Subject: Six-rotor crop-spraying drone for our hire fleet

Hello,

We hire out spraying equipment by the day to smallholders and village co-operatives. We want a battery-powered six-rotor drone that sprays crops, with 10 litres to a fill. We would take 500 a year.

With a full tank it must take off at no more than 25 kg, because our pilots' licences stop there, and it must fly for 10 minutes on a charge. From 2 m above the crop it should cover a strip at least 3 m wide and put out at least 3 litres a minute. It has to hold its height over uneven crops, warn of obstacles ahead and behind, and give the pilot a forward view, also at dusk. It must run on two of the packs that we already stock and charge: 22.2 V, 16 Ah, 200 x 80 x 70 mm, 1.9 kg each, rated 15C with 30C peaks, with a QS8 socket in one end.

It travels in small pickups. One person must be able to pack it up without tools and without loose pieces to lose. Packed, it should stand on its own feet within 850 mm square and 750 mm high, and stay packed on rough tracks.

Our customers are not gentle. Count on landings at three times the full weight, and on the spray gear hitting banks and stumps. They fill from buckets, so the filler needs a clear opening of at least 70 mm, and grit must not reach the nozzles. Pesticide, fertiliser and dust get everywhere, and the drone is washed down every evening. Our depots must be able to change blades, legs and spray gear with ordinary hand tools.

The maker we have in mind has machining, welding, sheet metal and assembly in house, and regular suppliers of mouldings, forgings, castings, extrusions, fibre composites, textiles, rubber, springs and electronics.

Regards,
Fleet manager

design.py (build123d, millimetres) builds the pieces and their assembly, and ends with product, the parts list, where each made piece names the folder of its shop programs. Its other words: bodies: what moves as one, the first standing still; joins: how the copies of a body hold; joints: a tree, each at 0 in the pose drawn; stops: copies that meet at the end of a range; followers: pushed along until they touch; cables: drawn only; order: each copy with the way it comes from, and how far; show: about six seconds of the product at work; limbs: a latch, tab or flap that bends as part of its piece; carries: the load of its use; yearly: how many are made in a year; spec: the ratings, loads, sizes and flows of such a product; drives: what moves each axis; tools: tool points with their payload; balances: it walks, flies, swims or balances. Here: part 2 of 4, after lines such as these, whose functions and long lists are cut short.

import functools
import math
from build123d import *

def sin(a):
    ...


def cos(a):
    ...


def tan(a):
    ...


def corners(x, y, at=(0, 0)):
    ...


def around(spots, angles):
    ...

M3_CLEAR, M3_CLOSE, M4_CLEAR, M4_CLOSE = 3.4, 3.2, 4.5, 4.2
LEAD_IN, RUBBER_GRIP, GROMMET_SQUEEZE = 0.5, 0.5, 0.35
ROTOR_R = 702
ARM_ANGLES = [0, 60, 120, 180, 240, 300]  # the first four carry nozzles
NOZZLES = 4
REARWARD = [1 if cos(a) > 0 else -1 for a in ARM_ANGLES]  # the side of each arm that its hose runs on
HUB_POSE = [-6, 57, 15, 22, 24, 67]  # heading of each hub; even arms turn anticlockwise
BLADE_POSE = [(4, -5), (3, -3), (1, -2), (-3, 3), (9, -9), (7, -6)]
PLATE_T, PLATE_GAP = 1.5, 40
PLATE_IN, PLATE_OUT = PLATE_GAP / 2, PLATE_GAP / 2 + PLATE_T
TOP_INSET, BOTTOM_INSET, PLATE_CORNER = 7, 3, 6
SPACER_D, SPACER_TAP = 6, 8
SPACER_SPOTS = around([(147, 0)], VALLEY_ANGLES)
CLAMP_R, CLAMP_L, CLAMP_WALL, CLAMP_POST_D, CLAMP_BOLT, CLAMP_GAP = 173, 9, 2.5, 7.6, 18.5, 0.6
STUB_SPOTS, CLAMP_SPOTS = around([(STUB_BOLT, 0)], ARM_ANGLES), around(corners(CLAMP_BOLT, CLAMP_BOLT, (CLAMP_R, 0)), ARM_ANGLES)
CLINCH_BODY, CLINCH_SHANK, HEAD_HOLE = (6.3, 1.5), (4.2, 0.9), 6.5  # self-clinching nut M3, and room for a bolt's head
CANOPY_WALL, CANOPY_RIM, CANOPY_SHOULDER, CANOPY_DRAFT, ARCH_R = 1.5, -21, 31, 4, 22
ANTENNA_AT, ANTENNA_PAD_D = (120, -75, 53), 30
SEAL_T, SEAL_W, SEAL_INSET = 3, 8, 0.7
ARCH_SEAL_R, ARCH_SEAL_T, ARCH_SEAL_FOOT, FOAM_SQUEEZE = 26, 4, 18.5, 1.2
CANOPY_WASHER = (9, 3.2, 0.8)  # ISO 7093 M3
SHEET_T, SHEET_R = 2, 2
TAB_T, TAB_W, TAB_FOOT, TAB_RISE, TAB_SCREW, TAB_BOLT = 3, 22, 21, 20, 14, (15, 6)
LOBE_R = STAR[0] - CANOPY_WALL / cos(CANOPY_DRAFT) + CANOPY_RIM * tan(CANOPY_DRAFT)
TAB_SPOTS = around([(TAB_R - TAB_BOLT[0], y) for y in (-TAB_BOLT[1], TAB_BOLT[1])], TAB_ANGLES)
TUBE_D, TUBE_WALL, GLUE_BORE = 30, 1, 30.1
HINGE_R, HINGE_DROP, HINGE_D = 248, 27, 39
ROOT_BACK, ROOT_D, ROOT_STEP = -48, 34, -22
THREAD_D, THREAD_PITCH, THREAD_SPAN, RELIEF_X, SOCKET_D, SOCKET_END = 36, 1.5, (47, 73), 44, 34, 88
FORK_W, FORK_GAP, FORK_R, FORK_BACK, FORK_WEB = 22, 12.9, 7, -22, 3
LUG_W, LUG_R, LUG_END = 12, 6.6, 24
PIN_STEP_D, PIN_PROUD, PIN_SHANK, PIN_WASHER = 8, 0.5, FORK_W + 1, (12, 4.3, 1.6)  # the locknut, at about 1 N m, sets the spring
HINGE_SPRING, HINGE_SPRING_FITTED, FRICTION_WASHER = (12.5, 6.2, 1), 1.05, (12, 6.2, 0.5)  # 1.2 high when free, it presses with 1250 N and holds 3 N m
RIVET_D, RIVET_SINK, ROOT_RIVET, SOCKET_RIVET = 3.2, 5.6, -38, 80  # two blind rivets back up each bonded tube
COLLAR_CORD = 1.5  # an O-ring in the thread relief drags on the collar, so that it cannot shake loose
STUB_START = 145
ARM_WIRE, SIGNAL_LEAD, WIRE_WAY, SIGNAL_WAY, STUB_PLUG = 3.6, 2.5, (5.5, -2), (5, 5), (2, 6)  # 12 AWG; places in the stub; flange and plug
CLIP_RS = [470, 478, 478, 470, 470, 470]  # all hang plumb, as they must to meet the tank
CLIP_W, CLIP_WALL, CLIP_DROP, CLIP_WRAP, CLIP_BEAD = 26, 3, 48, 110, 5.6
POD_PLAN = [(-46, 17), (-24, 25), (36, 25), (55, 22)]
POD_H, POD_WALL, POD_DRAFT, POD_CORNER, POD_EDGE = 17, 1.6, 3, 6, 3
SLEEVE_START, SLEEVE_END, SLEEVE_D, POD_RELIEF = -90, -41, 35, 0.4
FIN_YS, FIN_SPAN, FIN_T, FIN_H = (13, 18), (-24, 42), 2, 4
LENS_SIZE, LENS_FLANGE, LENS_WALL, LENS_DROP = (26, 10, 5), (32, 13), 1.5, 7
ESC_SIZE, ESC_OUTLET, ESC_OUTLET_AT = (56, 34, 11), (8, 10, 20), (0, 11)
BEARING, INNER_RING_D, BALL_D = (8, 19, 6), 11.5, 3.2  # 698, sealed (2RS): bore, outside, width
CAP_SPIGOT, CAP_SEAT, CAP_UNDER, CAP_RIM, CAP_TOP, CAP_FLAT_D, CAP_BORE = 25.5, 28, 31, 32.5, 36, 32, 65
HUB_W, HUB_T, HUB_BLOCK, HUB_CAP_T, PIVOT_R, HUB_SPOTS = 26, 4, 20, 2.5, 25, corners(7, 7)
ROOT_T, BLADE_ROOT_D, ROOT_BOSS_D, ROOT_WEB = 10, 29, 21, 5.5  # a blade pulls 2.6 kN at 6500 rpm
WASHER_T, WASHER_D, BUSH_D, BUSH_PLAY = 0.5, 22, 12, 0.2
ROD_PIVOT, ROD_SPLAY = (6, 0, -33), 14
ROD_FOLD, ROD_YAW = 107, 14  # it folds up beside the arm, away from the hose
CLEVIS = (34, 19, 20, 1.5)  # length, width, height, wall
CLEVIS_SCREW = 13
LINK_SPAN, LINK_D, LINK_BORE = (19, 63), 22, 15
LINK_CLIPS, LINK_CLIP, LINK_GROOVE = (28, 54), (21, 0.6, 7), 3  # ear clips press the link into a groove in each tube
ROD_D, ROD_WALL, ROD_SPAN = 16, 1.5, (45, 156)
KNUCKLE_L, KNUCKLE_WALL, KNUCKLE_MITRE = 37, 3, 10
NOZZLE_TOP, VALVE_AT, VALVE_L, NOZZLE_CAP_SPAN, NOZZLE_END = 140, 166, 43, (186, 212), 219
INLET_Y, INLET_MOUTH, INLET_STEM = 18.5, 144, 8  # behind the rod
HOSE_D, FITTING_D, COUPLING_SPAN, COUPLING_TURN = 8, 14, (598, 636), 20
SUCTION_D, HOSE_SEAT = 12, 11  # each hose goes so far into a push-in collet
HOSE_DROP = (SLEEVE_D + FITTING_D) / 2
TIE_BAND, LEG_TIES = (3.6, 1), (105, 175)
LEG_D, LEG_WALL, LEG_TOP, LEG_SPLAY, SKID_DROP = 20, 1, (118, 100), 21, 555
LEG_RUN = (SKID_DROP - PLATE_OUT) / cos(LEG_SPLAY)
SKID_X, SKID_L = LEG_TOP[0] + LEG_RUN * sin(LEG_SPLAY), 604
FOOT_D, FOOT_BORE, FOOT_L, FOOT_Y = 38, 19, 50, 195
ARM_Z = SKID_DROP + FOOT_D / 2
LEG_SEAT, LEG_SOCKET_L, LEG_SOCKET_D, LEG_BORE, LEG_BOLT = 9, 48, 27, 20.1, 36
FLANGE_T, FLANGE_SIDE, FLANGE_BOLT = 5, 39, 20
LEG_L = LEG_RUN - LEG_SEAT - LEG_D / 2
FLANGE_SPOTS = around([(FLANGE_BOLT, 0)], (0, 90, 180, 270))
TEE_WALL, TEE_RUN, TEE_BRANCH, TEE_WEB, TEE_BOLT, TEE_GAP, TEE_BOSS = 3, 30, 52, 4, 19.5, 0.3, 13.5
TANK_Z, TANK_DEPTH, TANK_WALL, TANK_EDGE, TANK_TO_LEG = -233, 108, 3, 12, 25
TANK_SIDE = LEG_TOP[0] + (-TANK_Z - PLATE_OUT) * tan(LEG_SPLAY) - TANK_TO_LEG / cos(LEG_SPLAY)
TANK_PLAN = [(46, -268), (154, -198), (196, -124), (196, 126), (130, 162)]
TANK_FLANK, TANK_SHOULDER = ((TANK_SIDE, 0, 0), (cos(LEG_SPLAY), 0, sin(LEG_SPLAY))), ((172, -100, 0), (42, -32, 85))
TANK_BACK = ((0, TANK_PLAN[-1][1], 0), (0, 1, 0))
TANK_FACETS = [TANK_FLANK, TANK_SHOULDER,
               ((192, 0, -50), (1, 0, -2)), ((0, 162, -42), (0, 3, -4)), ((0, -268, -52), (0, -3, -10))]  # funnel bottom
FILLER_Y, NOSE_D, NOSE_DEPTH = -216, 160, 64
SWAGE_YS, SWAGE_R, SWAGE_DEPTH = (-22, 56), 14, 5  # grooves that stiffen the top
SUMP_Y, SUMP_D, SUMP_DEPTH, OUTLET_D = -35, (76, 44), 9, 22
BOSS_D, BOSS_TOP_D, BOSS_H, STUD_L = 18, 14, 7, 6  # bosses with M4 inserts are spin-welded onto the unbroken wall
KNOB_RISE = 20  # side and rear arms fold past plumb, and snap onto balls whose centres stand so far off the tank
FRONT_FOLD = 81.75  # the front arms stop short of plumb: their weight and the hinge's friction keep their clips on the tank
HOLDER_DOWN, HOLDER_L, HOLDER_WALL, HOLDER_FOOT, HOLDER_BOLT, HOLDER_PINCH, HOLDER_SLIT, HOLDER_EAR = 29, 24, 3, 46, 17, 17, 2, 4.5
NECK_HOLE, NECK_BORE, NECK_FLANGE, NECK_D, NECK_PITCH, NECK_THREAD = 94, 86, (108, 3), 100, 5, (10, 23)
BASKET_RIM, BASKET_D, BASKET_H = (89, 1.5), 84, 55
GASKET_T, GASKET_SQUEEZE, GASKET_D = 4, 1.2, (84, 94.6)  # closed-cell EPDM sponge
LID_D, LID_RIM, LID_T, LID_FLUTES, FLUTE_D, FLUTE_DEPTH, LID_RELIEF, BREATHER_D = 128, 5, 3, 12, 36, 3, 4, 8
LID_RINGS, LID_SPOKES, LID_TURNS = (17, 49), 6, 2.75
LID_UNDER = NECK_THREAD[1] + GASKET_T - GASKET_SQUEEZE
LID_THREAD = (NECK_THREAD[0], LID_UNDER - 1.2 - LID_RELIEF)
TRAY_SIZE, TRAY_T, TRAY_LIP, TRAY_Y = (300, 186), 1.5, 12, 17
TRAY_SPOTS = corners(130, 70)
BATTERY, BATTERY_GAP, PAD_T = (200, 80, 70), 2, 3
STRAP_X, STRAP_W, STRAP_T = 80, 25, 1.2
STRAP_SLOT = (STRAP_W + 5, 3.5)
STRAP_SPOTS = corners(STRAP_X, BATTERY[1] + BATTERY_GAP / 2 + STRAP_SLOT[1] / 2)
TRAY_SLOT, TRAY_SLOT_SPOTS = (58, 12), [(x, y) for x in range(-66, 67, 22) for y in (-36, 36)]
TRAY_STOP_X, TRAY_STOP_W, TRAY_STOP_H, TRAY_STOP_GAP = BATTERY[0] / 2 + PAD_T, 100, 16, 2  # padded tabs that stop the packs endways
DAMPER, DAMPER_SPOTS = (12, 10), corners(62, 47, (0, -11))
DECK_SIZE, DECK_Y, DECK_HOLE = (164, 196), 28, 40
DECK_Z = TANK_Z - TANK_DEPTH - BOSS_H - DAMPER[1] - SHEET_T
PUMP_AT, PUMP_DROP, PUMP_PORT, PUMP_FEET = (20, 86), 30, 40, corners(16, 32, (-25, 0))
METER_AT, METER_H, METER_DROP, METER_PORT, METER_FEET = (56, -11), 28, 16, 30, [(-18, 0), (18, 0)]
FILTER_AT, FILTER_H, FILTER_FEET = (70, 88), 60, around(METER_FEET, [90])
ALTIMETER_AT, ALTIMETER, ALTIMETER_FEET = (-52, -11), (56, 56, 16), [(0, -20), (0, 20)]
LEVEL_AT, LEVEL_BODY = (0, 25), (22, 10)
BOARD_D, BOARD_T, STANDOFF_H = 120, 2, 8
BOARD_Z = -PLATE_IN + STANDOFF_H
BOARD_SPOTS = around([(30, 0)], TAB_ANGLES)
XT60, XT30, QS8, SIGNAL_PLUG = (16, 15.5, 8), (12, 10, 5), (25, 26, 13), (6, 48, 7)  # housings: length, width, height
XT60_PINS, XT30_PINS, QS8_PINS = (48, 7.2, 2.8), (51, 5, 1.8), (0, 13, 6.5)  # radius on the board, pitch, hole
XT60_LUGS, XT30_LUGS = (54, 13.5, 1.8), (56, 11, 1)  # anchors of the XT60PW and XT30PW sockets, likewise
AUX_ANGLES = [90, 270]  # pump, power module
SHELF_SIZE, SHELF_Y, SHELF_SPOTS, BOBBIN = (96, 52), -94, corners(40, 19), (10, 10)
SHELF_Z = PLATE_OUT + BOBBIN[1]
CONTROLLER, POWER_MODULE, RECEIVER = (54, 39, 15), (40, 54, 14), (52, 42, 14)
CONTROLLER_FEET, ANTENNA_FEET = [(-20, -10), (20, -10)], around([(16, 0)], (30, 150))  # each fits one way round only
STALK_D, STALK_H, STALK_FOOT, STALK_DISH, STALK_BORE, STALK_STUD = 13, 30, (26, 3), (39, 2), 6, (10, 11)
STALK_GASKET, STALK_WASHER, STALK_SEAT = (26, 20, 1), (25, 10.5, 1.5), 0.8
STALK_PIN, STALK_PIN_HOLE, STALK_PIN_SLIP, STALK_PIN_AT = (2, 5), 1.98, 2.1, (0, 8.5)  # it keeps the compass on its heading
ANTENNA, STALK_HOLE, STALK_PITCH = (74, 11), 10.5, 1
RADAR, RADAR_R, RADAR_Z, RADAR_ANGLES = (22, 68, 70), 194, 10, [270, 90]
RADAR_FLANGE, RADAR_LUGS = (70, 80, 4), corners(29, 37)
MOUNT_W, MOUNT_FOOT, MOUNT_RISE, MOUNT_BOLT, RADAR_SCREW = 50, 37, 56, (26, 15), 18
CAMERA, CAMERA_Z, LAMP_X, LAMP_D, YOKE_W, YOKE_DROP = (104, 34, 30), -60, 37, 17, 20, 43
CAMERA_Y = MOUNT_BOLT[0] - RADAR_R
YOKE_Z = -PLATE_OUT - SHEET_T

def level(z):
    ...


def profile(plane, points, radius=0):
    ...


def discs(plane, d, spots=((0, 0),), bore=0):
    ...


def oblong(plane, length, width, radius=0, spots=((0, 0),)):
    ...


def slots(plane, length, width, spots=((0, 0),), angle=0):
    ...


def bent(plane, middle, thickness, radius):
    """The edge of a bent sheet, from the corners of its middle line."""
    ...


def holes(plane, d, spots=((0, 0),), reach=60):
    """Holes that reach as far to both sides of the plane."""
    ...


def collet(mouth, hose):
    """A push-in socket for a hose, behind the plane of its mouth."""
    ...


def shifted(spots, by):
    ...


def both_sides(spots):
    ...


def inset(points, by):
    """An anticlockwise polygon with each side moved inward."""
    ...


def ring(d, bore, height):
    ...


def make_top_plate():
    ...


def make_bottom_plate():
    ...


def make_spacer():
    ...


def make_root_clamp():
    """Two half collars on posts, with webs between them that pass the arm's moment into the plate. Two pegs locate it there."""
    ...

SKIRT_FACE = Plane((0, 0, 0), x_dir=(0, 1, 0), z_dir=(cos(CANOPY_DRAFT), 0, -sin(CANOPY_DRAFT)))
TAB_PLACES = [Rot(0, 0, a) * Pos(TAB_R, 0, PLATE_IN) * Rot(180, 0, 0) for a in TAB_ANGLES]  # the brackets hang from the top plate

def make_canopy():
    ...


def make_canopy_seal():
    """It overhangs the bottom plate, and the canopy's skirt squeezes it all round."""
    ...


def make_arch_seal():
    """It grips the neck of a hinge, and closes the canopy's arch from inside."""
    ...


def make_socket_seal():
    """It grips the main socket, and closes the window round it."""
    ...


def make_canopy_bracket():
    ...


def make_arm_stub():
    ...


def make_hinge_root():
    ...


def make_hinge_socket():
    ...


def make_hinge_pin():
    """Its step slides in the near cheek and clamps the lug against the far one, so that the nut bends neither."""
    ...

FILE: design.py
# ---------------------------------------------------------------- nozzle rods
CLEVIS_DROP = -ROD_PIVOT[2] - POD_H - FIN_H


def make_rod_clevis():
    length, width, height, wall = CLEVIS
    with BuildPart() as clevis:
        extrude(oblong(Plane.XY, length, width), -height)
        extrude(oblong(level(-wall), length, width - 2 * wall), -height, mode=Mode.SUBTRACT)
        holes(Plane.XY, M3_CLEAR, [(-CLEVIS_SCREW, 0), (CLEVIS_SCREW, 0)])
        holes(Plane.XZ, M4_CLOSE, [(0, -CLEVIS_DROP)])
    return clevis.part


KNUCKLE_TOP = (CLEVIS_DROP - CLEVIS[3]) / cos(ROD_SPLAY) - ROD_D / 2 * (tan(ROD_SPLAY) + tan(KNUCKLE_MITRE))


def make_rod_knuckle():
    """A disc spring pinches it in the clevis, and its mitred end stops the rod at the working splay."""
    with BuildPart() as knuckle:
        extrude(discs(level(-KNUCKLE_L), ROD_D, bore=ROD_D - 2 * KNUCKLE_WALL), KNUCKLE_L + ROD_D)
        split(bisect_by=Plane((0, 0, KNUCKLE_TOP), z_dir=(-sin(KNUCKLE_MITRE), 0, cos(KNUCKLE_MITRE))), keep=Keep.BOTTOM)
        holes(Plane.XZ, M4_CLOSE)
        extrude(discs(level(-LINK_CLIPS[0]), LINK_D, bore=LINK_BORE), LINK_GROOVE / 2, both=True, mode=Mode.SUBTRACT)
    return knuckle.part


def make_soft_link():
    return ring(LINK_D, LINK_BORE, LINK_SPAN[1] - LINK_SPAN[0])


def make_drop_rod():
    with BuildPart() as rod:
        extrude(discs(level(-ROD_SPAN[1]), ROD_D, bore=ROD_D - 2 * ROD_WALL), ROD_SPAN[1] - ROD_SPAN[0])
        extrude(discs(level(-LINK_CLIPS[1]), LINK_D, bore=LINK_BORE), LINK_GROOVE / 2, both=True, mode=Mode.SUBTRACT)
    return rod.part


NOZZLE_SEAT = NOZZLE_CAP_SPAN[1] - 10


def make_nozzle_body():
    with BuildPart() as body:
        revolve(profile(Plane.XZ, [(0, -ROD_SPAN[1]), (ROD_D / 2, -ROD_SPAN[1]), (ROD_D / 2, -NOZZLE_TOP), (10.5, -NOZZLE_TOP),
                                   (10.5, -VALVE_AT - 14), (8, -VALVE_AT - 16), (8, -NOZZLE_SEAT), (0, -NOZZLE_SEAT)]))
        valve = [(0, 0), (0, 8), (-14, 8), (-14, 14), (-27, 14), (-30, 9), (-VALVE_L, 9), (-VALVE_L, 0)]
        revolve(profile(level(-VALVE_AT), valve), Axis((0, 0, -VALVE_AT), (1, 0, 0)))
        holes(Plane.XZ, INLET_STEM, [(0, -VALVE_AT)])
        extrude(discs(level(-VALVE_AT), 6), VALVE_AT - NOZZLE_SEAT, mode=Mode.SUBTRACT)
    return body.part


def make_nozzle_inlet():
    """A push-in elbow on a hollow stem."""
    stem = Plane((0, INLET_Y, -VALVE_AT), z_dir=(0, -1, 0))
    with BuildPart() as inlet:
        extrude(discs(level(-INLET_MOUTH), 11, [(0, INLET_Y)]), INLET_MOUTH - VALVE_AT - 6)
        extrude(discs(stem, INLET_STEM), INLET_Y + 10.5)
        extrude(discs(stem.offset(INLET_Y + 10.5), 11), 2)
        collet(Plane((0, INLET_Y, -INLET_MOUTH)), HOSE_D)
        extrude(discs(level(-INLET_MOUTH), 6, [(0, INLET_Y)]), INLET_MOUTH - VALVE_AT - 3, mode=Mode.SUBTRACT)
        extrude(discs(stem, 5), INLET_Y + 3, mode=Mode.SUBTRACT)
        extrude(discs(level(-VALVE_AT), 4), -INLET_STEM, mode=Mode.SUBTRACT)
    return inlet.part


def make_nozzle_cap():
    top, end = NOZZLE_CAP_SPAN
    with BuildPart() as cap:
        revolve(profile(Plane.XZ, [(0, -top), (13, -top), (13, -NOZZLE_SEAT), (9, -end), (0, -end)]))
        extrude(oblong(level(-top - 13), 36, 5, 2), 13)
        holes(level(-top), 16, reach=NOZZLE_SEAT + 2 - top)
        holes(level(-end), 11)
    return cap.part


def make_nozzle_tip():
    with BuildPart() as tip:
        revolve(profile(Plane.XZ, [(3, -NOZZLE_SEAT), (7.5, -NOZZLE_SEAT), (7.5, -NOZZLE_SEAT - 2), (5.4, -NOZZLE_SEAT - 2),
                                   (5.4, 2 - NOZZLE_END), (3.5, -NOZZLE_END), (0.6, -NOZZLE_END), (0.6, 4 - NOZZLE_END), (3, 7 - NOZZLE_END)]))
        extrude(profile(Plane.YZ, [(-1.2, -NOZZLE_END), (1.2, -NOZZLE_END), (0, 3 - NOZZLE_END)]), 6, both=True, mode=Mode.SUBTRACT)
    return tip.part


# ---------------------------------------------------------------- landing gear
FLANGE_FACE = Plane.XY.rotated((0, LEG_SPLAY, 0))


def leg_socket_casting():
    """The leg lies along -z, and the flange leans by the splay."""
    cored = LEG_BORE / 2 - 0.3
    with BuildPart() as socket:
        revolve(profile(Plane.XZ, [(0, 8), (LEG_SOCKET_D / 2 + 0.2, 8), (LEG_SOCKET_D / 2 - 0.9, -LEG_SOCKET_L), (0, -LEG_SOCKET_L)]))
        split(bisect_by=FLANGE_FACE, keep=Keep.BOTTOM)
        faces = [Plane(Pos(0, 0, -t / cos(LEG_SPLAY)) * FLANGE_FACE.location * Rot(0, 0, 45)) for t in (0, FLANGE_T)]
        loft([oblong(faces[0], FLANGE_SIDE, FLANGE_SIDE, 5), oblong(faces[1], FLANGE_SIDE - 0.6, FLANGE_SIDE - 0.6, 4.7)])
        revolve(profile(Plane.XZ, [(0, 8), (9.2, 8), (8.5, -LEG_SEAT), (cored - 0.6, -LEG_SEAT), (cored, -LEG_SOCKET_L), (0, -LEG_SOCKET_L)]), mode=Mode.SUBTRACT)
    return socket.part


def make_leg_socket():
    casting, r = leg_socket_casting(), LEG_BORE / 2
    with BuildPart() as socket:
        add(casting)
        revolve(profile(Plane.XZ, [(0, -LEG_SEAT), (r, -LEG_SEAT), (r, LEAD_IN - LEG_SOCKET_L), (r + LEAD_IN, -LEG_SOCKET_L), (0, -LEG_SOCKET_L)]), mode=Mode.SUBTRACT)
        holes(FLANGE_FACE, 4, FLANGE_SPOTS, FLANGE_T)
        holes(Plane.XZ, M4_CLOSE, [(0, -LEG_BOLT)])
    return socket.part


def make_leg():
    with BuildPart() as leg:
        extrude(discs(Plane.XY, LEG_D, bore=LEG_D - 2 * LEG_WALL), -LEG_L)
        holes(Plane.XZ, M4_CLOSE, [(0, LEG_SEAT - LEG_BOLT)])
    return leg.part


def make_skid():
    with BuildPart() as skid:
        extrude(discs(Plane.XY, LEG_D, bore=LEG_D - 2 * LEG_WALL), SKID_L / 2, both=True)
        holes(Plane.YZ, M4_CLOSE, both_sides([(0, LEG_TOP[1])]))
    return skid.part


def make_skid_sleeve():
    return ring(FOOT_D, FOOT_BORE, FOOT_L)


def make_skid_plug():
    with BuildPart() as plug:
        extrude(discs(Plane.XY, LEG_D), 4)
        fillet(plug.edges().group_by(Axis.Z)[-1], 2)
        extrude(discs(Plane.XY, LEG_D - 2 * LEG_WALL + RUBBER_GRIP, bore=14), -12)
    return plug.part


TEE_SPOTS = [(-TEE_BOLT, TEE_BOLT), (TEE_BOLT, TEE_BOLT)]


def make_tee_half():
    """The skid lies along x and the leg along y."""
    d = LEG_D + 2 * TEE_WALL
    with BuildPart() as tee:
        extrude(discs(Plane.YZ, d), TEE_RUN, both=True)
        extrude(discs(Plane.XZ, d - 0.4), -TEE_BRANCH)
        web = [(TEE_RUN - 2, 0), (TEE_RUN - 2, TEE_BOLT + 4), (LEG_D / 2, TEE_BRANCH - 3)]
        extrude(profile(Plane.XY, web + [(-x, y) for x, y in web[::-1]], 4), TEE_WEB, taper=2)
        extrude(oblong(level(TEE_GAP), 2 * TEE_RUN, 2 * TEE_BRANCH), d, taper=1.5, mode=Mode.INTERSECT)
        extrude(discs(level(LEG_D / 4), 10), TEE_BOSS - LEG_D / 4, taper=2)
        holes(Plane.YZ, LEG_D)
        extrude(discs(Plane.XZ, LEG_D), -TEE_BRANCH, mode=Mode.SUBTRACT)
        holes(Plane.XY, M4_CLEAR, [(0, 0), *TEE_SPOTS])
    return tee.part


# ---------------------------------------------------------------- tank and battery bay
def docked(k, facet):
    """How far an arm folds until its clip sits on the ball, and the foot of that ball on the tank's facet."""
    side, outward = REARWARD[k], Vector(cos(ARM_ANGLES[k]), sin(ARM_ANGLES[k]))
    spot, normal = (Vector(side * x, y, z) for x, y, z in facet)
    normal, pin = normal.normalized(), outward * HINGE_R + (0, 0, -HINGE_DROP - TANK_Z)
    jaw, slope = Vector(CLIP_RS[k] - HINGE_R, CLIP_DROP - HINGE_DROP), Vector(normal.dot(outward), normal.Z)
    dip = math.acos((normal.dot(spot - pin) + KNOB_RISE) / jaw.length / slope.length) - math.atan2(slope.Y, slope.X)
    ball = pin + (outward * math.cos(dip) - (0, 0, math.sin(dip))) * jaw.length
    return round(math.degrees(dip - math.atan2(jaw.Y, jaw.X)), 2), Plane(ball - normal * KNOB_RISE, z_dir=normal)


KNOB_FOLDS, KNOB_SEATS = zip(*[docked(k, facet) for k, facet in enumerate((TANK_FLANK, TANK_BACK, TANK_BACK, TANK_FLANK))])
FOLDS = [*KNOB_FOLDS, FRONT_FOLD, FRONT_FOLD]
HOLDER_REACH = TANK_TO_LEG - BOSS_H
FLANK_AT = (TANK_SIDE + HOLDER_DOWN * sin(LEG_SPLAY), -HOLDER_DOWN * cos(LEG_SPLAY))
BOSS_SEATS = [*[Plane((s * FLANK_AT[0], y + v, FLANK_AT[1]), z_dir=(s * cos(LEG_SPLAY), 0, sin(LEG_SPLAY)))
                for s, y in corners(1, LEG_TOP[1]) for v in (-HOLDER_BOLT, HOLDER_BOLT)],
              *[Plane((x, y + TRAY_Y, 0)) for x, y in TRAY_SPOTS],
              *[Plane((x, y, -TANK_DEPTH), z_dir=(0, 0, -1)) for x, y in DAMPER_SPOTS], *KNOB_SEATS]
SUMP_Z = -TANK_DEPTH - SUMP_DEPTH
TANK_PORTS = [(0, SUMP_Y, SUMP_Z), (*LEVEL_AT, -TANK_DEPTH)]  # outlet, level switch


@functools.cache
def tank_body(wall):
    """The tank as a solid, so far under its skin."""
    with BuildPart() as nose:
        extrude(slots(level(-wall), 1.5 * NOSE_D - 2 * wall, NOSE_D - 2 * wall, [(0, FILLER_Y + NOSE_D / 4)], 90), 2 * wall - NOSE_DEPTH)
        fillet(nose.edges().filter_by(Axis.Z, reverse=True), TANK_EDGE - wall)
    with BuildPart() as body:
        plan = TANK_PLAN + [(-x, y) for x, y in TANK_PLAN[::-1]]
        extrude(profile(level(TANK_EDGE - TANK_DEPTH), inset(plan, TANK_EDGE)), TANK_DEPTH - 2 * TANK_EDGE)
        for (x, y, z), (u, v, w) in TANK_FACETS:
            for side in (1, -1) if x else (1,):
                split(bisect_by=Plane((side * x, y, z), z_dir=(side * u, v, w)).offset(-TANK_EDGE), keep=Keep.BOTTOM)
        offset(amount=TANK_EDGE - wall, kind=Kind.ARC)
        add(nose.part)
        holes(Plane.YZ, 2 * (SWAGE_R + wall), [(y, SWAGE_R - SWAGE_DEPTH) for y in SWAGE_YS], 2 * TANK_SIDE)
        with Locations((0, SUMP_Y, SUMP_Z + wall)):
            Cone(SUMP_D[1] / 2 - wall / 4, SUMP_D[0] / 2 - wall / 4, SUMP_DEPTH, align=(Align.CENTER, Align.CENTER, Align.MIN))
    return body.part


def make_tank():
    skin, room = tank_body(0), tank_body(TANK_WALL)
    with BuildPart() as tank:
        add(skin)
        add(room, mode=Mode.SUBTRACT)
        holes(Plane.XY, NECK_HOLE, [(0, FILLER_Y)], 2 * TANK_WALL)
        for x, y, z in TANK_PORTS:
            holes(level(z), OUTLET_D, [(x, y)], 2 * TANK_WALL)
    return tank.part


def tank_clamp_section():
    with BuildSketch() as section:
        Circle(LEG_D / 2 + HOLDER_WALL)
        Rectangle(HOLDER_REACH, 4 * HOLDER_WALL, align=(Align.MAX, Align.CENTER))
        Rectangle(HOLDER_PINCH + 4.5, HOLDER_SLIT + 2 * HOLDER_EAR, align=(Align.MIN, Align.CENTER))
        with Locations((-HOLDER_REACH, 0)):
            Rectangle(HOLDER_WALL, HOLDER_FOOT, align=(Align.MIN, Align.CENTER))
        fillet(section.vertices(), 1)
        Circle(LEG_D / 2, mode=Mode.SUBTRACT)
    return section.sketch


def make_tank_clamp():
    with BuildPart() as clamp:
        extrude(tank_clamp_section(), HOLDER_L / 2, both=True)
        extrude(oblong(Plane.XY, 2 * HOLDER_PINCH, HOLDER_SLIT, spots=[(HOLDER_PINCH, 0)]), HOLDER_L, both=True, mode=Mode.SUBTRACT)
        holes(Plane.YZ, M4_CLEAR, [(-HOLDER_BOLT, 0), (HOLDER_BOLT, 0)])
        holes(Plane.XZ, 3, [(HOLDER_PINCH, 0)])
        extrude(discs(Plane.XZ, M3_CLEAR, [(HOLDER_PINCH, 0)]), HOLDER_L, mode=Mode.SUBTRACT)
    return clamp.part


NECK_ROOT_D, NECK_SPIGOT_D, NECK_CHAMFER = NECK_D - 7, NECK_HOLE - 0.2, 2.5
NECK_INSIDE = [(BASKET_RIM[0] / 2, NECK_THREAD[1]), *[(d / 2, NECK_THREAD[1] - BASKET_RIM[1]) for d in (BASKET_RIM[0], NECK_BORE)]]


def make_filler_neck():
    # A turned ring that is spin-welded into the tank
    (flange_d, flange_t), (start, end) = NECK_FLANGE, NECK_THREAD
    with BuildPart() as neck:
        revolve(profile(Plane.XZ, [(NECK_BORE / 2, -TANK_WALL), (NECK_SPIGOT_D / 2, -TANK_WALL), (NECK_SPIGOT_D / 2, 0), (flange_d / 2, 0), (flange_d / 2, flange_t),
                                   (NECK_ROOT_D / 2, flange_t), (NECK_ROOT_D / 2, start), (NECK_D / 2, start), (NECK_D / 2, end - NECK_CHAMFER),
                                   (NECK_D / 2 - NECK_CHAMFER, end), *NECK_INSIDE]))
    return neck.part


def fluted_grip(wall):
    """The cap as a solid, so far under its skin."""
    height, flute = LID_UNDER + LID_T - LID_RIM - wall, FLUTE_D / 2 + wall
    with BuildPart() as grip:
        extrude(discs(level(LID_RIM), LID_D - 2 * wall), height, taper=1)
        fillet(grip.edges().group_by(Axis.Z)[-1], 4 - wall)
        with Locations((0, 0, LID_RIM + height / 2)):
            with PolarLocations(LID_D / 2 + FLUTE_D / 2 - FLUTE_DEPTH, LID_FLUTES):
                Cone(flute, flute + height * tan(0.7), height, mode=Mode.SUBTRACT)
    return grip.part


def filler_cap_moulding():
    """A fluted grip round an inner skirt, whose plain mouth squares the cap on the neck before the thread takes."""
    skin, room, core, top = fluted_grip(0), fluted_grip(LID_T), NECK_D / 2 - 0.54 * NECK_PITCH, LID_UNDER + LID_T
    with BuildPart() as cap:
        add(skin)
        add(room, mode=Mode.SUBTRACT)
        revolve(profile(Plane.XZ, [(core, LID_THREAD[0]), (NECK_D / 2 + 0.3, LID_THREAD[0]), (NECK_D / 2 + 0.4, LID_RIM), (core + 4.7, LID_RIM),
                                   (core + 4.9, LID_UNDER), (core - 0.15, LID_UNDER)]))
        for r in LID_RINGS:
            revolve(profile(Plane.XZ, [(r - 1.5, top), (r + 1.5, top), (r + 0.7, top + 1), (r - 0.7, top + 1)]))
        for n in range(LID_SPOKES):
            foot = Plane.YZ.rotated((0, 0, 360 * n / LID_SPOKES)).offset(LID_RINGS[0])
            extrude(profile(foot, [(-1.5, top), (1.5, top), (0.8, top + 0.8), (-0.8, top + 0.8)]), LID_RINGS[1] - LID_RINGS[0])
        holes(Plane.XY, BREATHER_D)
    return cap.part


def make_filler_cap():
    moulding = filler_cap_moulding()
    with BuildPart() as cap:
        add(moulding)
        holes(Plane.XY, NECK_D, reach=LID_THREAD[1])
        extrude(discs(level(LID_THREAD[1]), NECK_D + 0.4), LID_RELIEF, mode=Mode.SUBTRACT)
    return cap.part


def make_cap_gasket():
    return ring(GASKET_D[1], GASKET_D[0], GASKET_T)


TRAY_LINE = [(side * (TRAY_SIZE[1] - TRAY_T) / 2, z) for side, z in ((-1, TRAY_LIP), (-1, TRAY_T / 2), (1, TRAY_T / 2), (1, TRAY_LIP))]
STOP_LINE = [(side * (TRAY_STOP_X + TRAY_T / 2), z) for side, z in ((-1, TRAY_STOP_H), (-1, TRAY_T / 2), (1, TRAY_T / 2), (1, TRAY_STOP_H))]


def stop_windows():
    """What the two stops are cut out of."""
    length = TRAY_STOP_H + SHEET_R + 2 * TRAY_STOP_GAP
    middle = TRAY_STOP_X - SHEET_R - TRAY_STOP_GAP + length / 2
    return oblong(Plane.XY, length, TRAY_STOP_W + 2 * TRAY_STOP_GAP, spots=[(-middle, 0), (middle, 0)])


def make_battery_tray():
    with BuildPart() as tray:
        extrude(bent(Plane.YZ, TRAY_LINE, TRAY_T, SHEET_R), TRAY_SIZE[0] / 2, both=True)
        extrude(stop_windows(), TRAY_T, mode=Mode.SUBTRACT)
        extrude(bent(Plane.XZ, STOP_LINE, TRAY_T, SHEET_R), TRAY_STOP_W / 2, both=True)
        extrude(slots(Plane.XY, *TRAY_SLOT, TRAY_SLOT_SPOTS, 90), TRAY_T, mode=Mode.SUBTRACT)
        extrude(slots(Plane.XY, *STRAP_SLOT, STRAP_SPOTS), TRAY_T, mode=Mode.SUBTRACT)
        holes(Plane.XY, M4_CLEAR, TRAY_SPOTS)
    return tray.part


def make_battery_pad():
    with BuildPart() as pad:
        extrude(oblong(Plane.XY, BATTERY[0], 2 * BATTERY[1], PLATE_CORNER), PAD_T)
    return pad.part


def make_battery_strap():
    width, height = 2 * BATTERY[1] + BATTERY_GAP, TRAY_T + PAD_T + BATTERY[2]
    with BuildPart() as strap:
        extrude(oblong(Plane.YZ, width + 2 * STRAP_T, height + 2 * STRAP_T, STRAP_T, [(0, height / 2)]), STRAP_W / 2, both=True)
        extrude(oblong(Plane.YZ, width, height, spots=[(0, height / 2)]), STRAP_W, both=True, mode=Mode.SUBTRACT)
    return strap.part


DECK_HOLES = {M3_CLEAR: shifted(METER_FEET, METER_AT) + shifted(FILTER_FEET, FILTER_AT) + shifted(ALTIMETER_FEET, ALTIMETER_AT),
              M4_CLEAR: DAMPER_SPOTS + shifted(PUMP_FEET, PUMP_AT), DECK_HOLE: [(0, SUMP_Y), LEVEL_AT]}


def make_pump_plate():
    with BuildPart() as plate:
        extrude(oblong(Plane.XY, *DECK_SIZE, 2 * PLATE_CORNER, [(0, DECK_Y)]), SHEET_T)
        for d, spots in DECK_HOLES.items():
            holes(Plane.XY, d, spots)
    return plate.part


# ---------------------------------------------------------------- avionics
def pin_spots(pins, angles):
    return around(both_sides([(pins[0], pins[1] / 2)]), angles)


def make_power_board():
    with BuildPart() as board:
        extrude(discs(Plane.XY, BOARD_D), BOARD_T)
        holes(Plane.XY, M3_CLOSE, BOARD_SPOTS)
        for pins, angles in ((XT60_PINS, ARM_ANGLES), (XT60_LUGS, ARM_ANGLES), (XT30_PINS, AUX_ANGLES), (XT30_LUGS, AUX_ANGLES), (QS8_PINS, [90])):
            holes(Plane.XY, pins[2], pin_spots(pins, angles))
    return board.part


def make_controller_plate():
    with BuildPart() as plate:
        extrude(oblong(Plane.XY, *SHELF_SIZE, PLATE_CORNER), PLATE_T)
        holes(Plane.XY, M3_CLEAR, SHELF_SPOTS + CONTROLLER_FEET)
    return plate.part


STALK_RELIEF = (8.6, 1.5)

def make_antenna_stalk():
    (foot_d, foot_t), (dish_d, dish_t), (stud_d, stud_l), (neck_d, neck_l) = STALK_FOOT, STALK_DISH, STALK_STUD, STALK_RELIEF
    with BuildPart() as stalk:
        revolve(profile(Plane.XZ, [(0, -stud_l), (stud_d / 2 - 0.7, -stud_l), (stud_d / 2, 0.7 - stud_l), (stud_d / 2, -neck_l), (neck_d / 2, -neck_l), (neck_d / 2, 0),
                                   (foot_d / 2, 0), (foot_d / 2, foot_t), (STALK_D / 2, foot_t), (STALK_D / 2, STALK_H - dish_t),
                                   (dish_d / 2, STALK_H - dish_t), (dish_d / 2, STALK_H), (0, STALK_H)]))
        holes(Plane.XY, STALK_BORE)
        holes(Plane.XY, STALK_PIN_HOLE, [STALK_PIN_AT], foot_t)
        holes(level(STALK_H), M3_CLEAR, ANTENNA_FEET, dish_t)
    return stalk.part


MOUNT_LINE = [(-MOUNT_FOOT, SHEET_T / 2), (-SHEET_T / 2, SHEET_T / 2), (-SHEET_T / 2, MOUNT_RISE)]
YOKE_LINE = [(side * (CAMERA[0] + SHEET_T) / 2, z) for side, z in ((-1, YOKE_DROP), (-1, SHEET_T / 2), (1, SHEET_T / 2), (1, YOKE_DROP))]


def make_radar_bracket():
    with BuildPart() as bracket:
        extrude(bent(Plane.XZ, MOUNT_LINE, SHEET_T, SHEET_R), MOUNT_W / 2, both=True)
        holes(Plane.XY, M4_CLEAR, both_sides([(-MOUNT_BOLT[0], MOUNT_BOLT[1])]))
        holes(Plane.YZ, M3_CLEAR, [(y, RADAR_Z - YOKE_Z) for y in (-RADAR_SCREW, RADAR_SCREW)])
    return bracket.part


def make_camera_yoke():
    """It is fitted legs down."""
    with BuildPart() as yoke:
        extrude(bent(Plane.XZ, YOKE_LINE, SHEET_T, SHEET_R), YOKE_W / 2, both=True)
        holes(Plane.XY, M4_CLEAR, [(-MOUNT_BOLT[1], 0), (MOUNT_BOLT[1], 0)])
        holes(Plane.YZ, M3_CLEAR, [(0, YOKE_Z - CAMERA_Z)])
    return yoke.part


# ---------------------------------------------------------------- bought units
def case(size, radius=3, tapped=()):
    """A boxed unit on z = 0, with M3 holes in its underside."""
    with BuildPart() as unit:
        extrude(oblong(Plane.XY, size[0], size[1], radius), size[2])
        chamfer(unit.edges().group_by(Axis.Z)[-1], radius / 2)
        if tapped:
            holes(Plane.XY, 3, tapped, 7)
    return unit.part


RADAR_SPOTS = both_sides([(0, RADAR_SCREW)])


def make_radar():
    """A radome that is screwed to its back plate at the four corners."""
    radome = case(RADAR[::-1], 5)
    with BuildPart() as radar:
        add(radome)
        extrude(oblong(Plane.XY, *RADAR_FLANGE[:2], 4), RADAR_FLANGE[2])
        extrude(discs(level(RADAR_FLANGE[2]), 4.5, RADAR_LUGS, 2), 2)
        holes(Plane.XY, 3, RADAR_SPOTS, 7)
    return radar.part


def make_speed_controller():
    """The phase leads leave its potting sideways, from a hump."""
    potting = case(ESC_SIZE)
    with BuildPart() as driver:
        add(potting)
        extrude(oblong(Plane.XY, *ESC_OUTLET[:2], spots=[ESC_OUTLET_AT]), ESC_OUTLET[2])
    return driver.part


def make_camera():
    width, depth, height = CAMERA
    front = Plane.XZ.offset(depth / 2)
    with BuildPart() as camera:
        extrude(oblong(Plane.YZ, depth, height, 4), width / 2, both=True)
        extrude(discs(front, LAMP_D + 3, [(-LAMP_X, 0), (LAMP_X, 0)], LAMP_D), 2)
        extrude(discs(front, 18, bore=11), 6)
        for side in (-1, 1):
            holes(Plane.YZ.offset(side * width / 2), 3, reach=7)
    return camera.part


def make_headlamp():
    with BuildPart() as lamp:
        extrude(discs(Plane.XY, LAMP_D), 4)
        fillet(lamp.edges().group_by(Axis.Z)[-1], 1.5)
    return lamp.part


def make_antenna():
    r, height = ANTENNA[0] / 2, ANTENNA[1]
    with BuildPart() as antenna:
        revolve(profile(Plane.XZ, [(0, 0), (r - 14, 0), (r, height - 5), (r, height - 3), (r - 4, height - 1), (8, height), (0, height)]))
        holes(Plane.XY, 3, ANTENNA_FEET, 7)
    return antenna.part


PUMP_AXIS = Axis((0, 0, -PUMP_DROP), (1, 0, 0))


def make_pump():
    """It hangs by its foot; the ports point along y."""
    ports = Plane.XZ.shift_origin((0, 0, -PUMP_DROP))
    with BuildPart() as pump:
        extrude(oblong(Plane.XY, 44, 76, 5, [(-25, 0)]), -7)
        extrude(oblong(Plane.YZ.offset(-45), 50, 50, 10, [(0, -PUMP_DROP)]), 65)
        extrude(discs(Plane.YZ.offset(-100), 44, [(0, -PUMP_DROP)]), 55)
        extrude(discs(ports, 12), PUMP_PORT, both=True)
        collet(ports.offset(PUMP_PORT), SUCTION_D)
        collet((-ports).offset(PUMP_PORT), HOSE_D)
        holes(ports, 6)
        holes(Plane.XY, 4, PUMP_FEET, 7)
        room = [(-97, 0), (-97, 4.03), (-90, 4.03), (-90, 17), (-52, 17), (-52, 4.03), (-40, 4.03), (-40, 14), (-22, 14), (-22, 0)]
        revolve(profile(level(-PUMP_DROP), room), PUMP_AXIS, mode=Mode.SUBTRACT)
    return pump.part


def make_pump_rotor():
    with BuildPart() as rotor:
        extrude(discs(Plane.YZ.offset(-96.9), 8, [(0, -PUMP_DROP)]), 74.8)
        extrude(discs(Plane.YZ.offset(-88), 32, [(0, -PUMP_DROP)]), 34)
        extrude(discs(Plane.YZ.offset(-35), 22, [(2, -PUMP_DROP)]), 8)
    return rotor.part


def line_unit(height, turn):
    """A round housing that hangs by its foot, with a push-in port at each side: the flow meter or the filter."""
    ports = Plane.XZ.shift_origin((0, 0, -METER_DROP))
    with BuildPart() as unit:
        extrude(slots(Plane.XY, 46, 12, angle=turn), -7)
        extrude(discs(Plane.XY, 28), -height)
        extrude(discs(ports, 11), METER_PORT, both=True)
        for mouth in (ports, -ports):
            collet(mouth.offset(METER_PORT), HOSE_D)
        holes(ports, 6)
        holes(Plane.XY, 3, around(METER_FEET, [turn]), 7)
    return unit.part


OUTLET_DROP, OUTLET_PORT = TANK_Z + SUMP_Z - DECK_Z + PUMP_DROP, 22


def make_tank_outlet():
    """An elbow that is barbed behind its grommet, with a coarse strainer whose slots all lie in the sump, under the tank's floor."""
    port = Plane.XZ.shift_origin((0, 0, -OUTLET_DROP))
    with BuildPart() as outlet:
        extrude(discs(level(-OUTLET_DROP - 8), 16), OUTLET_DROP + 22)
        extrude(discs(level(-4), 24), 2)
        extrude(discs(level(TANK_WALL + 2), 17), 1, taper=25)
        extrude(discs(port, 12), -OUTLET_PORT)
        collet((-port).offset(OUTLET_PORT), SUCTION_D)
        extrude(discs(level(-OUTLET_DROP - 5), 11), OUTLET_DROP + 17, mode=Mode.SUBTRACT)
        extrude(discs(port, 8), -OUTLET_PORT, mode=Mode.SUBTRACT)
        for across in (Plane.XZ, Plane.YZ):
            extrude(oblong(across, 7, 1.5, spots=[(0, 7.5), (0, 10)]), 10, both=True, mode=Mode.SUBTRACT)
    return outlet.part


def make_level_switch():
    d, length = LEVEL_BODY
    with BuildPart() as switch:
        revolve(profile(Plane.XZ, [(0, -length), (d / 2, -length), (d / 2, -2), (8, -2), (8, TANK_WALL + 2), (8.5, TANK_WALL + 2), (7.5, 7), (5, 7), (0, 12)]))
    return switch.part


def grommet(hole, wall):
    with BuildPart() as rubber:
        r, bore = hole / 2 + GROMMET_SQUEEZE, hole / 2 - 3 - GROMMET_SQUEEZE
        revolve(profile(Plane.XZ, [(bore, -2), (r + 2, -2), (r + 2, 0), (r, 0), (r, wall), (r + 0.7, wall), (r - 1, wall + 2), (bore, wall + 2)]))
    return rubber.part


def make_stub_grommet():
    """It shuts the stub, and grips the leads so that folding pulls on no plug."""
    flange, plug = STUB_PLUG
    with BuildPart() as rubber:
        extrude(discs(Plane.YZ, TUBE_D), -flange)
        extrude(discs(Plane.YZ, TUBE_D - 2 * TUBE_WALL + RUBBER_GRIP), plug)
        holes(Plane.YZ, ARM_WIRE, [(side * WIRE_WAY[0], WIRE_WAY[1]) for side in (-1, 1)])
        holes(Plane.YZ, SIGNAL_LEAD, [SIGNAL_WAY])
    return rubber.part


def make_breather():
    """A duckbill: its lips open to let air in, and liquid presses them shut."""
    with BuildPart() as breather:
        extrude(discs(Plane.XY, BREATHER_D + RUBBER_GRIP), -12)
        extrude(profile(Plane.XZ, [(-8, 0), (-0.8, -12), (0.8, -12), (8, 0)]), BREATHER_D, both=True, mode=Mode.INTERSECT)
        extrude(discs(Plane.XY, 16), 3, taper=20)
        extrude(profile(Plane.XZ, [(-1.5, 3), (-1.5, -8), (0, -11.8), (1.5, -8), (1.5, 3)]), 1.5, both=True, mode=Mode.SUBTRACT)
    return breather.part


def make_filler_basket():
    rim_d, rim_t = BASKET_RIM
    with BuildPart() as basket:
        extrude(discs(Plane.XY, BASKET_D), -BASKET_H)
        extrude(discs(Plane.XY, rim_d - 0.4), -rim_t)
        extrude(discs(Plane.XY, BASKET_D - 2 * rim_t), rim_t - BASKET_H, mode=Mode.SUBTRACT)
        for across in (Plane.XZ, Plane.YZ):
            extrude(oblong(across, 50, BASKET_H - 12, 3, [(0, -BASKET_H / 2)]), BASKET_D, both=True, mode=Mode.SUBTRACT)
    return basket.part


FITTING_L = (COUPLING_SPAN[1] - COUPLING_SPAN[0]) / 2


def push_fitting(angles):
    """A push-in fitting for 8 mm hose, with a mouth at each angle."""
    with BuildPart() as fitting:
        for angle in angles:
            mouth = Plane.YZ.rotated((0, 0, angle))
            extrude(discs(mouth, 10 if angle == 90 else 11), FITTING_L)
            collet(mouth.offset(FITTING_L), HOSE_D)
        for angle in angles:
            extrude(discs(Plane.YZ.rotated((0, 0, angle)), 5.5 if angle == 90 else 6), FITTING_L, mode=Mode.SUBTRACT)
    return fitting.part


def plug_key(size):
    """The section of a housing; its chamfered side, toward +y, is the minus pole."""
    _, width, height = size
    return [(-width / 2, 0), (width / 2, 0), (width / 2, height * 0.7), (width / 2 - height * 0.3, height), (-width / 2, height)]


def plug_half(size, plug):
    """A keyed two-pole housing that lies along x: the socket behind x = 0, or the plug that enters it."""
    length, key = size[0], plug_key(size)
    with BuildPart() as half:
        extrude(profile(Plane.YZ, key), length if plug else -length)
        extrude(profile(Plane.YZ, inset(key, 1)), -length / 2, mode=Mode.ADD if plug else Mode.SUBTRACT)
    return half.part


PACK_PORT = Pos(BATTERY[0] / 2, 0, (BATTERY[2] + QS8[2]) / 2) * Rot(180, 0, 0)
SIGNAL_PORT = Pos(0, CONTROLLER[1] / 2, (CONTROLLER[2] - SIGNAL_PLUG[2]) / 2) * Rot(0, 0, 90)


def with_socket(body, plug, port):
    nose = port * plug_half(plug, True)
    with BuildPart() as unit:
        add(body)
        add(nose, mode=Mode.SUBTRACT)
    return unit.part


def make_battery_plug():
    """Each lead runs through the housing to its contact."""
    housing = plug_half(QS8, True)
    with BuildPart() as plug:
        add(housing)
        holes(Plane.YZ, QS8_PINS[2], [(side * QS8_PINS[1] / 2, QS8[2] / 2) for side in (-1, 1)])
    return plug.part


def bobbin(size, thread, stud=0):
    """A rubber mount, tapped at its top, with a stud or a second thread below."""
    with BuildPart() as mount:
        extrude(discs(Plane.XY, size[0]), size[1])
        holes(level(size[1]), thread, reach=thread + 1)
        if stud:
            extrude(discs(Plane.XY, thread), -stud)
        else:
            holes(Plane.XY, thread, reach=thread + 1)
    return mount.part


def disc_spring(size, top):
    outer, inner, t = size[0] / 2, size[1] / 2, size[2]
    with BuildPart() as spring:
        revolve(profile(Plane.XZ, [(inner, top - t), (inner, top), (inner + t, top), (outer, t), (outer, 0), (outer - t, 0)]))
    return spring.part


def make_link_clip():
    bore, t, width = LINK_CLIP
    with BuildPart() as clip:
        extrude(discs(Plane.XY, bore + 2 * t), width / 2, both=True)
        extrude(oblong(Plane.XY, 6, 6, 1, [(bore / 2, 0)]), width / 2, both=True)
        holes(Plane.XY, bore)
    return clip.part


def make_tube_rivet():
    """Its head lies under the neck's skin, so that the collar passes over it."""
    r, seat, under = RIVET_D / 2, (ROOT_D + RIVET_D - RIVET_SINK) / 2, TUBE_D / 2 - TUBE_WALL - 0.2
    with BuildPart() as rivet:
        revolve(profile(Plane.XZ, [(0.9, seat + 1), (r + 1, seat + 1), (r, seat), (r, under), (r + 0.6, under), (r, under - 3), (0.9, under - 3)]))
    return rivet.part


def make_pod_rivet():
    r, top, under = RIVET_D / 2, SLEEVE_D / 2, TUBE_D / 2 - TUBE_WALL - 0.2
    with BuildPart() as rivet:
        revolve(profile(Plane.XZ, [(0.9, top + 0.9), (2 * r, top + 0.3), (2 * r, top), (r, top), (r, under), (r + 0.6, under), (r, under - 3), (0.9, under - 3)]))
    return rivet.part


def cable_tie(large_d, small_d):
    """A band drawn tight round two round things that touch; the small one lies toward +x."""
    apart, (width, t) = (large_d + small_d) / 2, TIE_BAND
    lean = math.degrees(math.acos((large_d - small_d) / 2 / apart))
    with BuildPart() as tie:
        for grow, mode in ((t, Mode.ADD), (0, Mode.SUBTRACT)):
            rounds = [(0, large_d / 2 + grow), (apart, small_d / 2 + grow)]
            flank = [(x + r * cos(lean), r * sin(lean)) for x, r in rounds]
            with BuildSketch():
                Polygon(*[(x, -y) for x, y in flank], *flank[::-1], align=None)
                for x, r in rounds:
                    with Locations((x, 0)):
                        Circle(r)
            extrude(amount=width / 2, both=True, mode=mode)
    return tie.part


def make_tee_clip():
    rise = -BRANCH_TEE[2] - PLATE_OUT
    with BuildPart() as clip:
        extrude(oblong(level(rise), 19, 19, 2), -2)
        extrude(oblong(Plane.XY, 6, 6), rise)
        extrude(discs(Plane.YZ, FITTING_D + 3), 3, both=True)
        holes(Plane.YZ, FITTING_D)
        extrude(oblong(Plane.XY, 6, 0.7 * FITTING_D), -FITTING_D, mode=Mode.SUBTRACT)
    return clip.part


def make_stop_pad():
    with BuildPart() as pad:
        extrude(oblong(Plane.XY, PAD_T, TRAY_STOP_W), -10)
    return pad.part


def make_tank_boss():
    with BuildPart() as boss:
        Cone(BOSS_D / 2, BOSS_TOP_D / 2, BOSS_H, align=(Align.CENTER, Align.CENTER, Align.MIN))
        holes(Plane.XY, 4)
    return boss.part


def make_arm_knob():
    with BuildPart() as knob:
        with Locations((0, 0, KNOB_RISE - BOSS_H)):
            Sphere(TUBE_D / 2)
        split(bisect_by=Plane.XY)
        extrude(discs(Plane.XY, 4), -STUD_L)
    return knob.part


# ---------------------------------------------------------------- standard parts
HEADS = {("ISO4762", 3): (5.5, 3, 2.5), ("ISO4762", 4): (7, 4, 3), ("ISO7380", 3): (5.7, 1.65, 2), ("ISO7380", 4): (7.6, 2.2, 2.5)}
NUTS = {3: (5.5, 2.4, 4), 4: (7, 3.2, 5), 10: (16, 5, 5)}
SCREWS = {"Clamp bolt": ("ISO4762", 3, 45), "Spacer screw": ("ISO7380", 3, 8), "Bracket screw": ("ISO7380", 3, 6), "Canopy screw": ("ISO7380", 3, 6),
          "Board screw": ("ISO7380", 3, 5), "Bobbin screw": ("ISO7380", 3, 5), "Clip screw": ("ISO4762", 3, 16), "Pod screw": ("ISO4762", 3, 12),
          "Motor screw": ("ISO4762", 3, 6), "Shaft screw": ("ISO7380", 4, 8), "Hub screw": ("ISO7380", 3, 25), "Blade screw": ("ISO7380", 4, 18),
          "Clevis screw": ("ISO7380", 3, 6), "Rod bolt": ("ISO4762", 4, 30), "Socket screw": ("ISO7380", 4, 8), "Leg bolt": ("ISO4762", 4, 35),
          "Skid bolt": ("ISO4762", 4, 35), "Tee bolt": ("ISO4762", 4, 14), "Pinch screw": ("ISO4762", 3, 12), "Tank screw": ("ISO4762", 4, 8), "Tray screw": ("ISO7380", 4, 6),
          "Damper screw": ("ISO7380", 4, 6), "Pump screw": ("ISO7380", 4, 8), "Sensor screw": ("ISO7380", 3, 8), "Mount bolt": ("ISO7380", 4, 12),
          "Filter screw": ("ISO7380", 3, 8), "Controller screw": ("ISO7380", 3, 6), "Antenna screw": ("ISO7380", 3, 6)}
LOCKNUTS = {"Clip nut": 3, "Hinge nut": 4, "Rod nut": 4, "Leg nut": 4, "Skid nut": 4, "Tee nut": 4, "Mount nut": 4}


def screw(name):
    standard, d, length = SCREWS[name]
    head_d, head_h, key = HEADS[standard, d]
    with BuildPart() as part:
        extrude(discs(Plane.XY, head_d), head_h)
        fillet(part.edges().group_by(Axis.Z)[-1], head_h * (0.85 if standard == "ISO7380" else 0.1))
        extrude(discs(Plane.XY, d), -length)
        with BuildSketch(level(head_h)):
            RegularPolygon(key / 2, 6, major_radius=False)
        extrude(amount=-0.55 * head_h, mode=Mode.SUBTRACT)
    return part.part


def nut(d, sizes=None):
    flats, height, overall = sizes or NUTS[d]
    with BuildPart() as part:
        with BuildSketch():
            RegularPolygon(flats / 2, 6, major_radius=False)
        extrude(amount=height)
        extrude(discs(Plane.XY, flats - 0.4), overall)
        holes(Plane.XY, d)
    return part.part


def locknut(name):
    return nut(LOCKNUTS[name])


def bearing_ring(outer):
    with BuildPart() as part:
        extrude(discs(Plane.XY, BEARING[1], bore=INNER_RING_D + 0.5) if outer else discs(Plane.XY, INNER_RING_D, bore=BEARING[0]), BEARING[2])
        with Locations((0, 0, BEARING[2] / 2)):
            Torus((BEARING[0] + BEARING[1]) / 4, BALL_D / 2 - 0.04 * outer, mode=Mode.ADD if outer else Mode.SUBTRACT)
    return part.part


def make_clamp_nut():
    with BuildPart() as part:
        extrude(discs(Plane.XY, CLINCH_BODY[0]), CLINCH_BODY[1])
        extrude(discs(Plane.XY, CLINCH_SHANK[0]), -CLINCH_SHANK[1])
        holes(Plane.XY, 3)
    return part.part


def make_leg_pillar():
    """Its stud holds a leg's flange under the bottom plate, and it passes the leg's load on to the top plate."""
    with BuildPart() as part:
        with BuildSketch():
            RegularPolygon(NUTS[4][0] / 2, 6, major_radius=False)
        extrude(amount=PLATE_GAP)
        extrude(discs(Plane.XY, 4), -STUD_L)
        holes(level(PLATE_GAP), 4, reach=SPACER_TAP)
    return part.part


# ---------------------------------------------------------------- places
def each(frames, *places):
    return [frame * place for frame in frames for place in places]


def spread(spots, z=0, turn=Rot(0, 0, 0)):
    return [Pos(x, y, z) * turn for x, y in spots]


DOWN, TO_Y, FROM_Y, TO_X = Rot(180, 0, 0), Rot(-90, 0, 0), Rot(90, 0, 0), Rot(0, 90, 0)
BODY = Pos(0, 0, ARM_Z)
ARMS = [BODY * Rot(0, 0, a) for a in ARM_ANGLES]
HINGES, PODS = each(ARMS, Pos(HINGE_R, 0, 0)), each(ARMS, Pos(ROTOR_R, 0, 0))
CLIPS = [arm * Pos(r, 0, 0) * Rot(0, 0, 90 - 90 * side) for arm, r, side in zip(ARMS, CLIP_RS, REARWARD)]
MOTORS = each(PODS, Pos(0, 0, POD_H))
ROTORS = [motor * Rot(0, 0, pose - a) for motor, pose, a in zip(MOTORS, HUB_POSE, ARM_ANGLES)]
BLADE_Z = CAP_TOP + HUB_T + WASHER_T + ROOT_T / 2
BLADES = [[rotor * Rot(0, 0, 180 * n) * Pos(PIVOT_R, 0, BLADE_Z) * Rot(0, 0, lag) for n, lag in enumerate(pose)] for rotor, pose in zip(ROTORS, BLADE_POSE)]
LENSES = each(PODS, Pos(POD_PLAN[-1][0] - POD_WALL, 0, 0) * Rot(0, POD_DRAFT, 0) * Pos(0, 0, -LENS_DROP) * Plane.YZ.location)
ROD_PIVOTS = [pod * Pos(ROD_PIVOT) * Rot(0, 0, side * ROD_YAW) for pod, side in zip(PODS[:NOZZLES], REARWARD)]
CLEVISES, RODS = each(ROD_PIVOTS, Pos(0, 0, CLEVIS_DROP)), each(ROD_PIVOTS, Rot(0, -ROD_SPLAY, 0))
INLETS = [rod * Rot(0, 0, 90 - 90 * side) for rod, side in zip(RODS, REARWARD)]
# Each tip is turned in its seat so that its fan lies across the line of flight
TIPS = [Plane(rod.origin, x_dir=Vector(1, 0, 0) - rod.z_dir * rod.z_dir.X, z_dir=rod.z_dir).location for rod in map(Plane, RODS)]
HOSE_RUNS = [arm * Rot(side * COUPLING_TURN, 0, 0) for arm, side in zip(ARMS[:NOZZLES], REARWARD)]
COUPLINGS = each(HOSE_RUNS, Pos(sum(COUPLING_SPAN) / 2, 0, -HOSE_DROP))
TABS = each([BODY], *TAB_PLACES)
LEGS = [BODY * Pos(x, y, -PLATE_OUT) * Rot(0, 0, 0 if x > 0 else 180) * Rot(0, -LEG_SPLAY, 0) for x, y in corners(*LEG_TOP)]
LEG_RUNS = [LEGS[3], LEGS[2], LEGS[1] * Rot(0, 0, -90)]  # a hose down each front leg, and the loom down the rear right one
TEES = each(LEGS, Pos(0, 0, -LEG_RUN) * Plane.YZ.location)
SKIDS = [Pos(side * SKID_X, 0, FOOT_D / 2) * Rot(0, -side * LEG_SPLAY, 0) * TO_Y for side in (1, -1)]
TANK = BODY * Pos(0, 0, TANK_Z)
HOLDERS = each(LEGS, Pos(0, 0, (TANK_Z + PLATE_OUT + FLANK_AT[1] + TANK_TO_LEG * sin(LEG_SPLAY)) / cos(LEG_SPLAY)))
FILLER, PORTS = TANK * Pos(0, FILLER_Y, 0), [TANK * Pos(port) for port in TANK_PORTS]
TRAY = TANK * Pos(0, TRAY_Y, BOSS_H)
PACKS = each([TRAY], *spread(both_sides([(0, (BATTERY[1] + BATTERY_GAP) / 2)]), TRAY_T + PAD_T))
DECK = BODY * Pos(0, 0, DECK_Z)
PUMP, FILTER, METER, GROUND_RADAR = (DECK * Pos(*spot) for spot in (PUMP_AT, FILTER_AT, METER_AT, ALTIMETER_AT))
MAIN_TEE, BRANCH_TEE = (METER_AT[0], -100, DECK_Z - METER_DROP), (160, 0, -46)
HOSE_TEES = [BODY * Pos(MAIN_TEE), *(BODY * Rot(0, 0, a) * Pos(BRANCH_TEE) * Rot(0, 0, -90) for a in (0, 180))]
BOARD = BODY * Pos(0, 0, BOARD_Z)
ARM_SOCKETS, AUX_SOCKETS = ([BOARD * Rot(0, 0, a) * Pos(BOARD_D / 2, 0, BOARD_T) for a in angles] for angles in (ARM_ANGLES, AUX_ANGLES))
MAIN_SOCKET = BOARD * Plane((0, -QS8[2] / 2, -QS8[0]), x_dir=(0, 0, -1), z_dir=(0, 1, 0)).location
SHELF = BODY * Pos(0, SHELF_Y, SHELF_Z)
ANTENNA_PAD = BODY * Pos(ANTENNA_AT)
STALK, UNDER_PAD = ANTENNA_PAD * Pos(0, 0, STALK_SEAT), ANTENNA_PAD * DOWN * Pos(0, 0, CANOPY_WALL)
MOUNTS = [BODY * Rot(0, 0, a) * Pos(RADAR_R, 0, YOKE_Z) for a in RADAR_ANGLES]
RADARS = each(MOUNTS, Pos(0, 0, RADAR_Z - YOKE_Z) * TO_X)
EYE = BODY * Pos(0, CAMERA_Y, CAMERA_Z)


def copies(piece, places):
    return [piece.moved(place) for place in places]


if __name__ == "__main__":
    assembly = Compound(children=[
        BODY * Pos(0, 0, -PLATE_OUT) * make_bottom_plate(),  # Bottom plate-1
        BODY * Pos(0, 0, PLATE_IN) * make_top_plate(),  # Top plate-1
        *copies(make_spacer(), each([BODY], *spread(SPACER_SPOTS, -PLATE_IN))),  # Spacer
        *copies(screw("Spacer screw"), each([BODY], *spread(SPACER_SPOTS, -PLATE_OUT, DOWN), *spread(SPACER_SPOTS, PLATE_OUT))),  # Spacer screw
        *copies(make_root_clamp(), [arm * Pos(CLAMP_R, 0, 0) * turn for turn in (DOWN, Pos()) for arm in ARMS]),  # Root clamp
        *copies(screw("Clamp bolt"), each([BODY], *spread(STUB_SPOTS, PLATE_IN), *spread(CLAMP_SPOTS, PLATE_OUT))),  # Clamp bolt
        *copies(make_clamp_nut(), each([BODY], *spread(STUB_SPOTS + CLAMP_SPOTS, -PLATE_OUT, DOWN))),  # Clamp nut
        BODY * make_canopy(),  # Canopy-1
        BODY * Pos(0, 0, -PLATE_IN) * make_canopy_seal(),  # Canopy seal-1
        *copies(make_arch_seal(), each(ARMS, Pos(LOBE_R, 0, 0) * Rot(0, -CANOPY_DRAFT, 0) * Plane.YZ.offset(FOAM_SQUEEZE - ARCH_SEAL_T).location)),  # Arch seal
        BODY * Pos(0, 0, -PLATE_IN) * Rot(0, 180, 0) * Pos(0, 0, -SEAL_T) * make_socket_seal(),  # Socket seal-1
        *copies(make_canopy_bracket(), TABS),  # Canopy bracket
        *copies(screw("Bracket screw"), each([BODY], *spread(TAB_SPOTS, PLATE_OUT))),  # Bracket screw
        *copies(ring(*CANOPY_WASHER), each(TABS, SKIRT_FACE.location * Pos(0, TAB_SCREW, CANOPY_WALL))),  # Canopy washer
        *copies(screw("Canopy screw"), each(TABS, SKIRT_FACE.location * Pos(0, TAB_SCREW, CANOPY_WALL + CANOPY_WASHER[2]))),  # Canopy screw

        *copies(make_arm_stub(), each(ARMS, Pos(STUB_START, 0, 0))),  # Arm stub
        *copies(make_stub_grommet(), each(ARMS, Pos(STUB_START, 0, 0))),  # Stub grommet
        *copies(make_hinge_root(), HINGES),  # Hinge root
        *copies(make_hinge_socket(), HINGES),  # Hinge socket
        *copies(make_tube_rivet(), each(HINGES, *[Pos(x, 0, 0) * turn for x in (ROOT_RIVET, SOCKET_RIVET) for turn in (Pos(), DOWN)])),  # Tube rivet
        *copies(make_hinge_pin(), each(HINGES, Pos(0, -FORK_W / 2 - PIN_PROUD, -HINGE_DROP) * FROM_Y)),  # Hinge pin
        *copies(ring(*FRICTION_WASHER), each(HINGES, Pos(0, LUG_W / 2, -HINGE_DROP) * TO_Y)),  # Friction washer
        *copies(disc_spring(HINGE_SPRING, HINGE_SPRING_FITTED), each(HINGES, Pos(0, FORK_W / 2, -HINGE_DROP) * TO_Y)),  # Hinge spring
        *copies(ring(*PIN_WASHER), each(HINGES, Pos(0, FORK_W / 2 + HINGE_SPRING_FITTED, -HINGE_DROP) * TO_Y)),  # Hinge washer
        *copies(locknut("Hinge nut"), each(HINGES, Pos(0, FORK_W / 2 + HINGE_SPRING_FITTED + PIN_WASHER[2], -HINGE_DROP) * TO_Y)),  # Hinge nut
        *copies(Torus((SOCKET_D + COLLAR_CORD) / 2, COLLAR_CORD / 2), each(HINGES, Pos((RELIEF_X + THREAD_SPAN[0]) / 2, 0, 0) * TO_X)),  # Collar ring
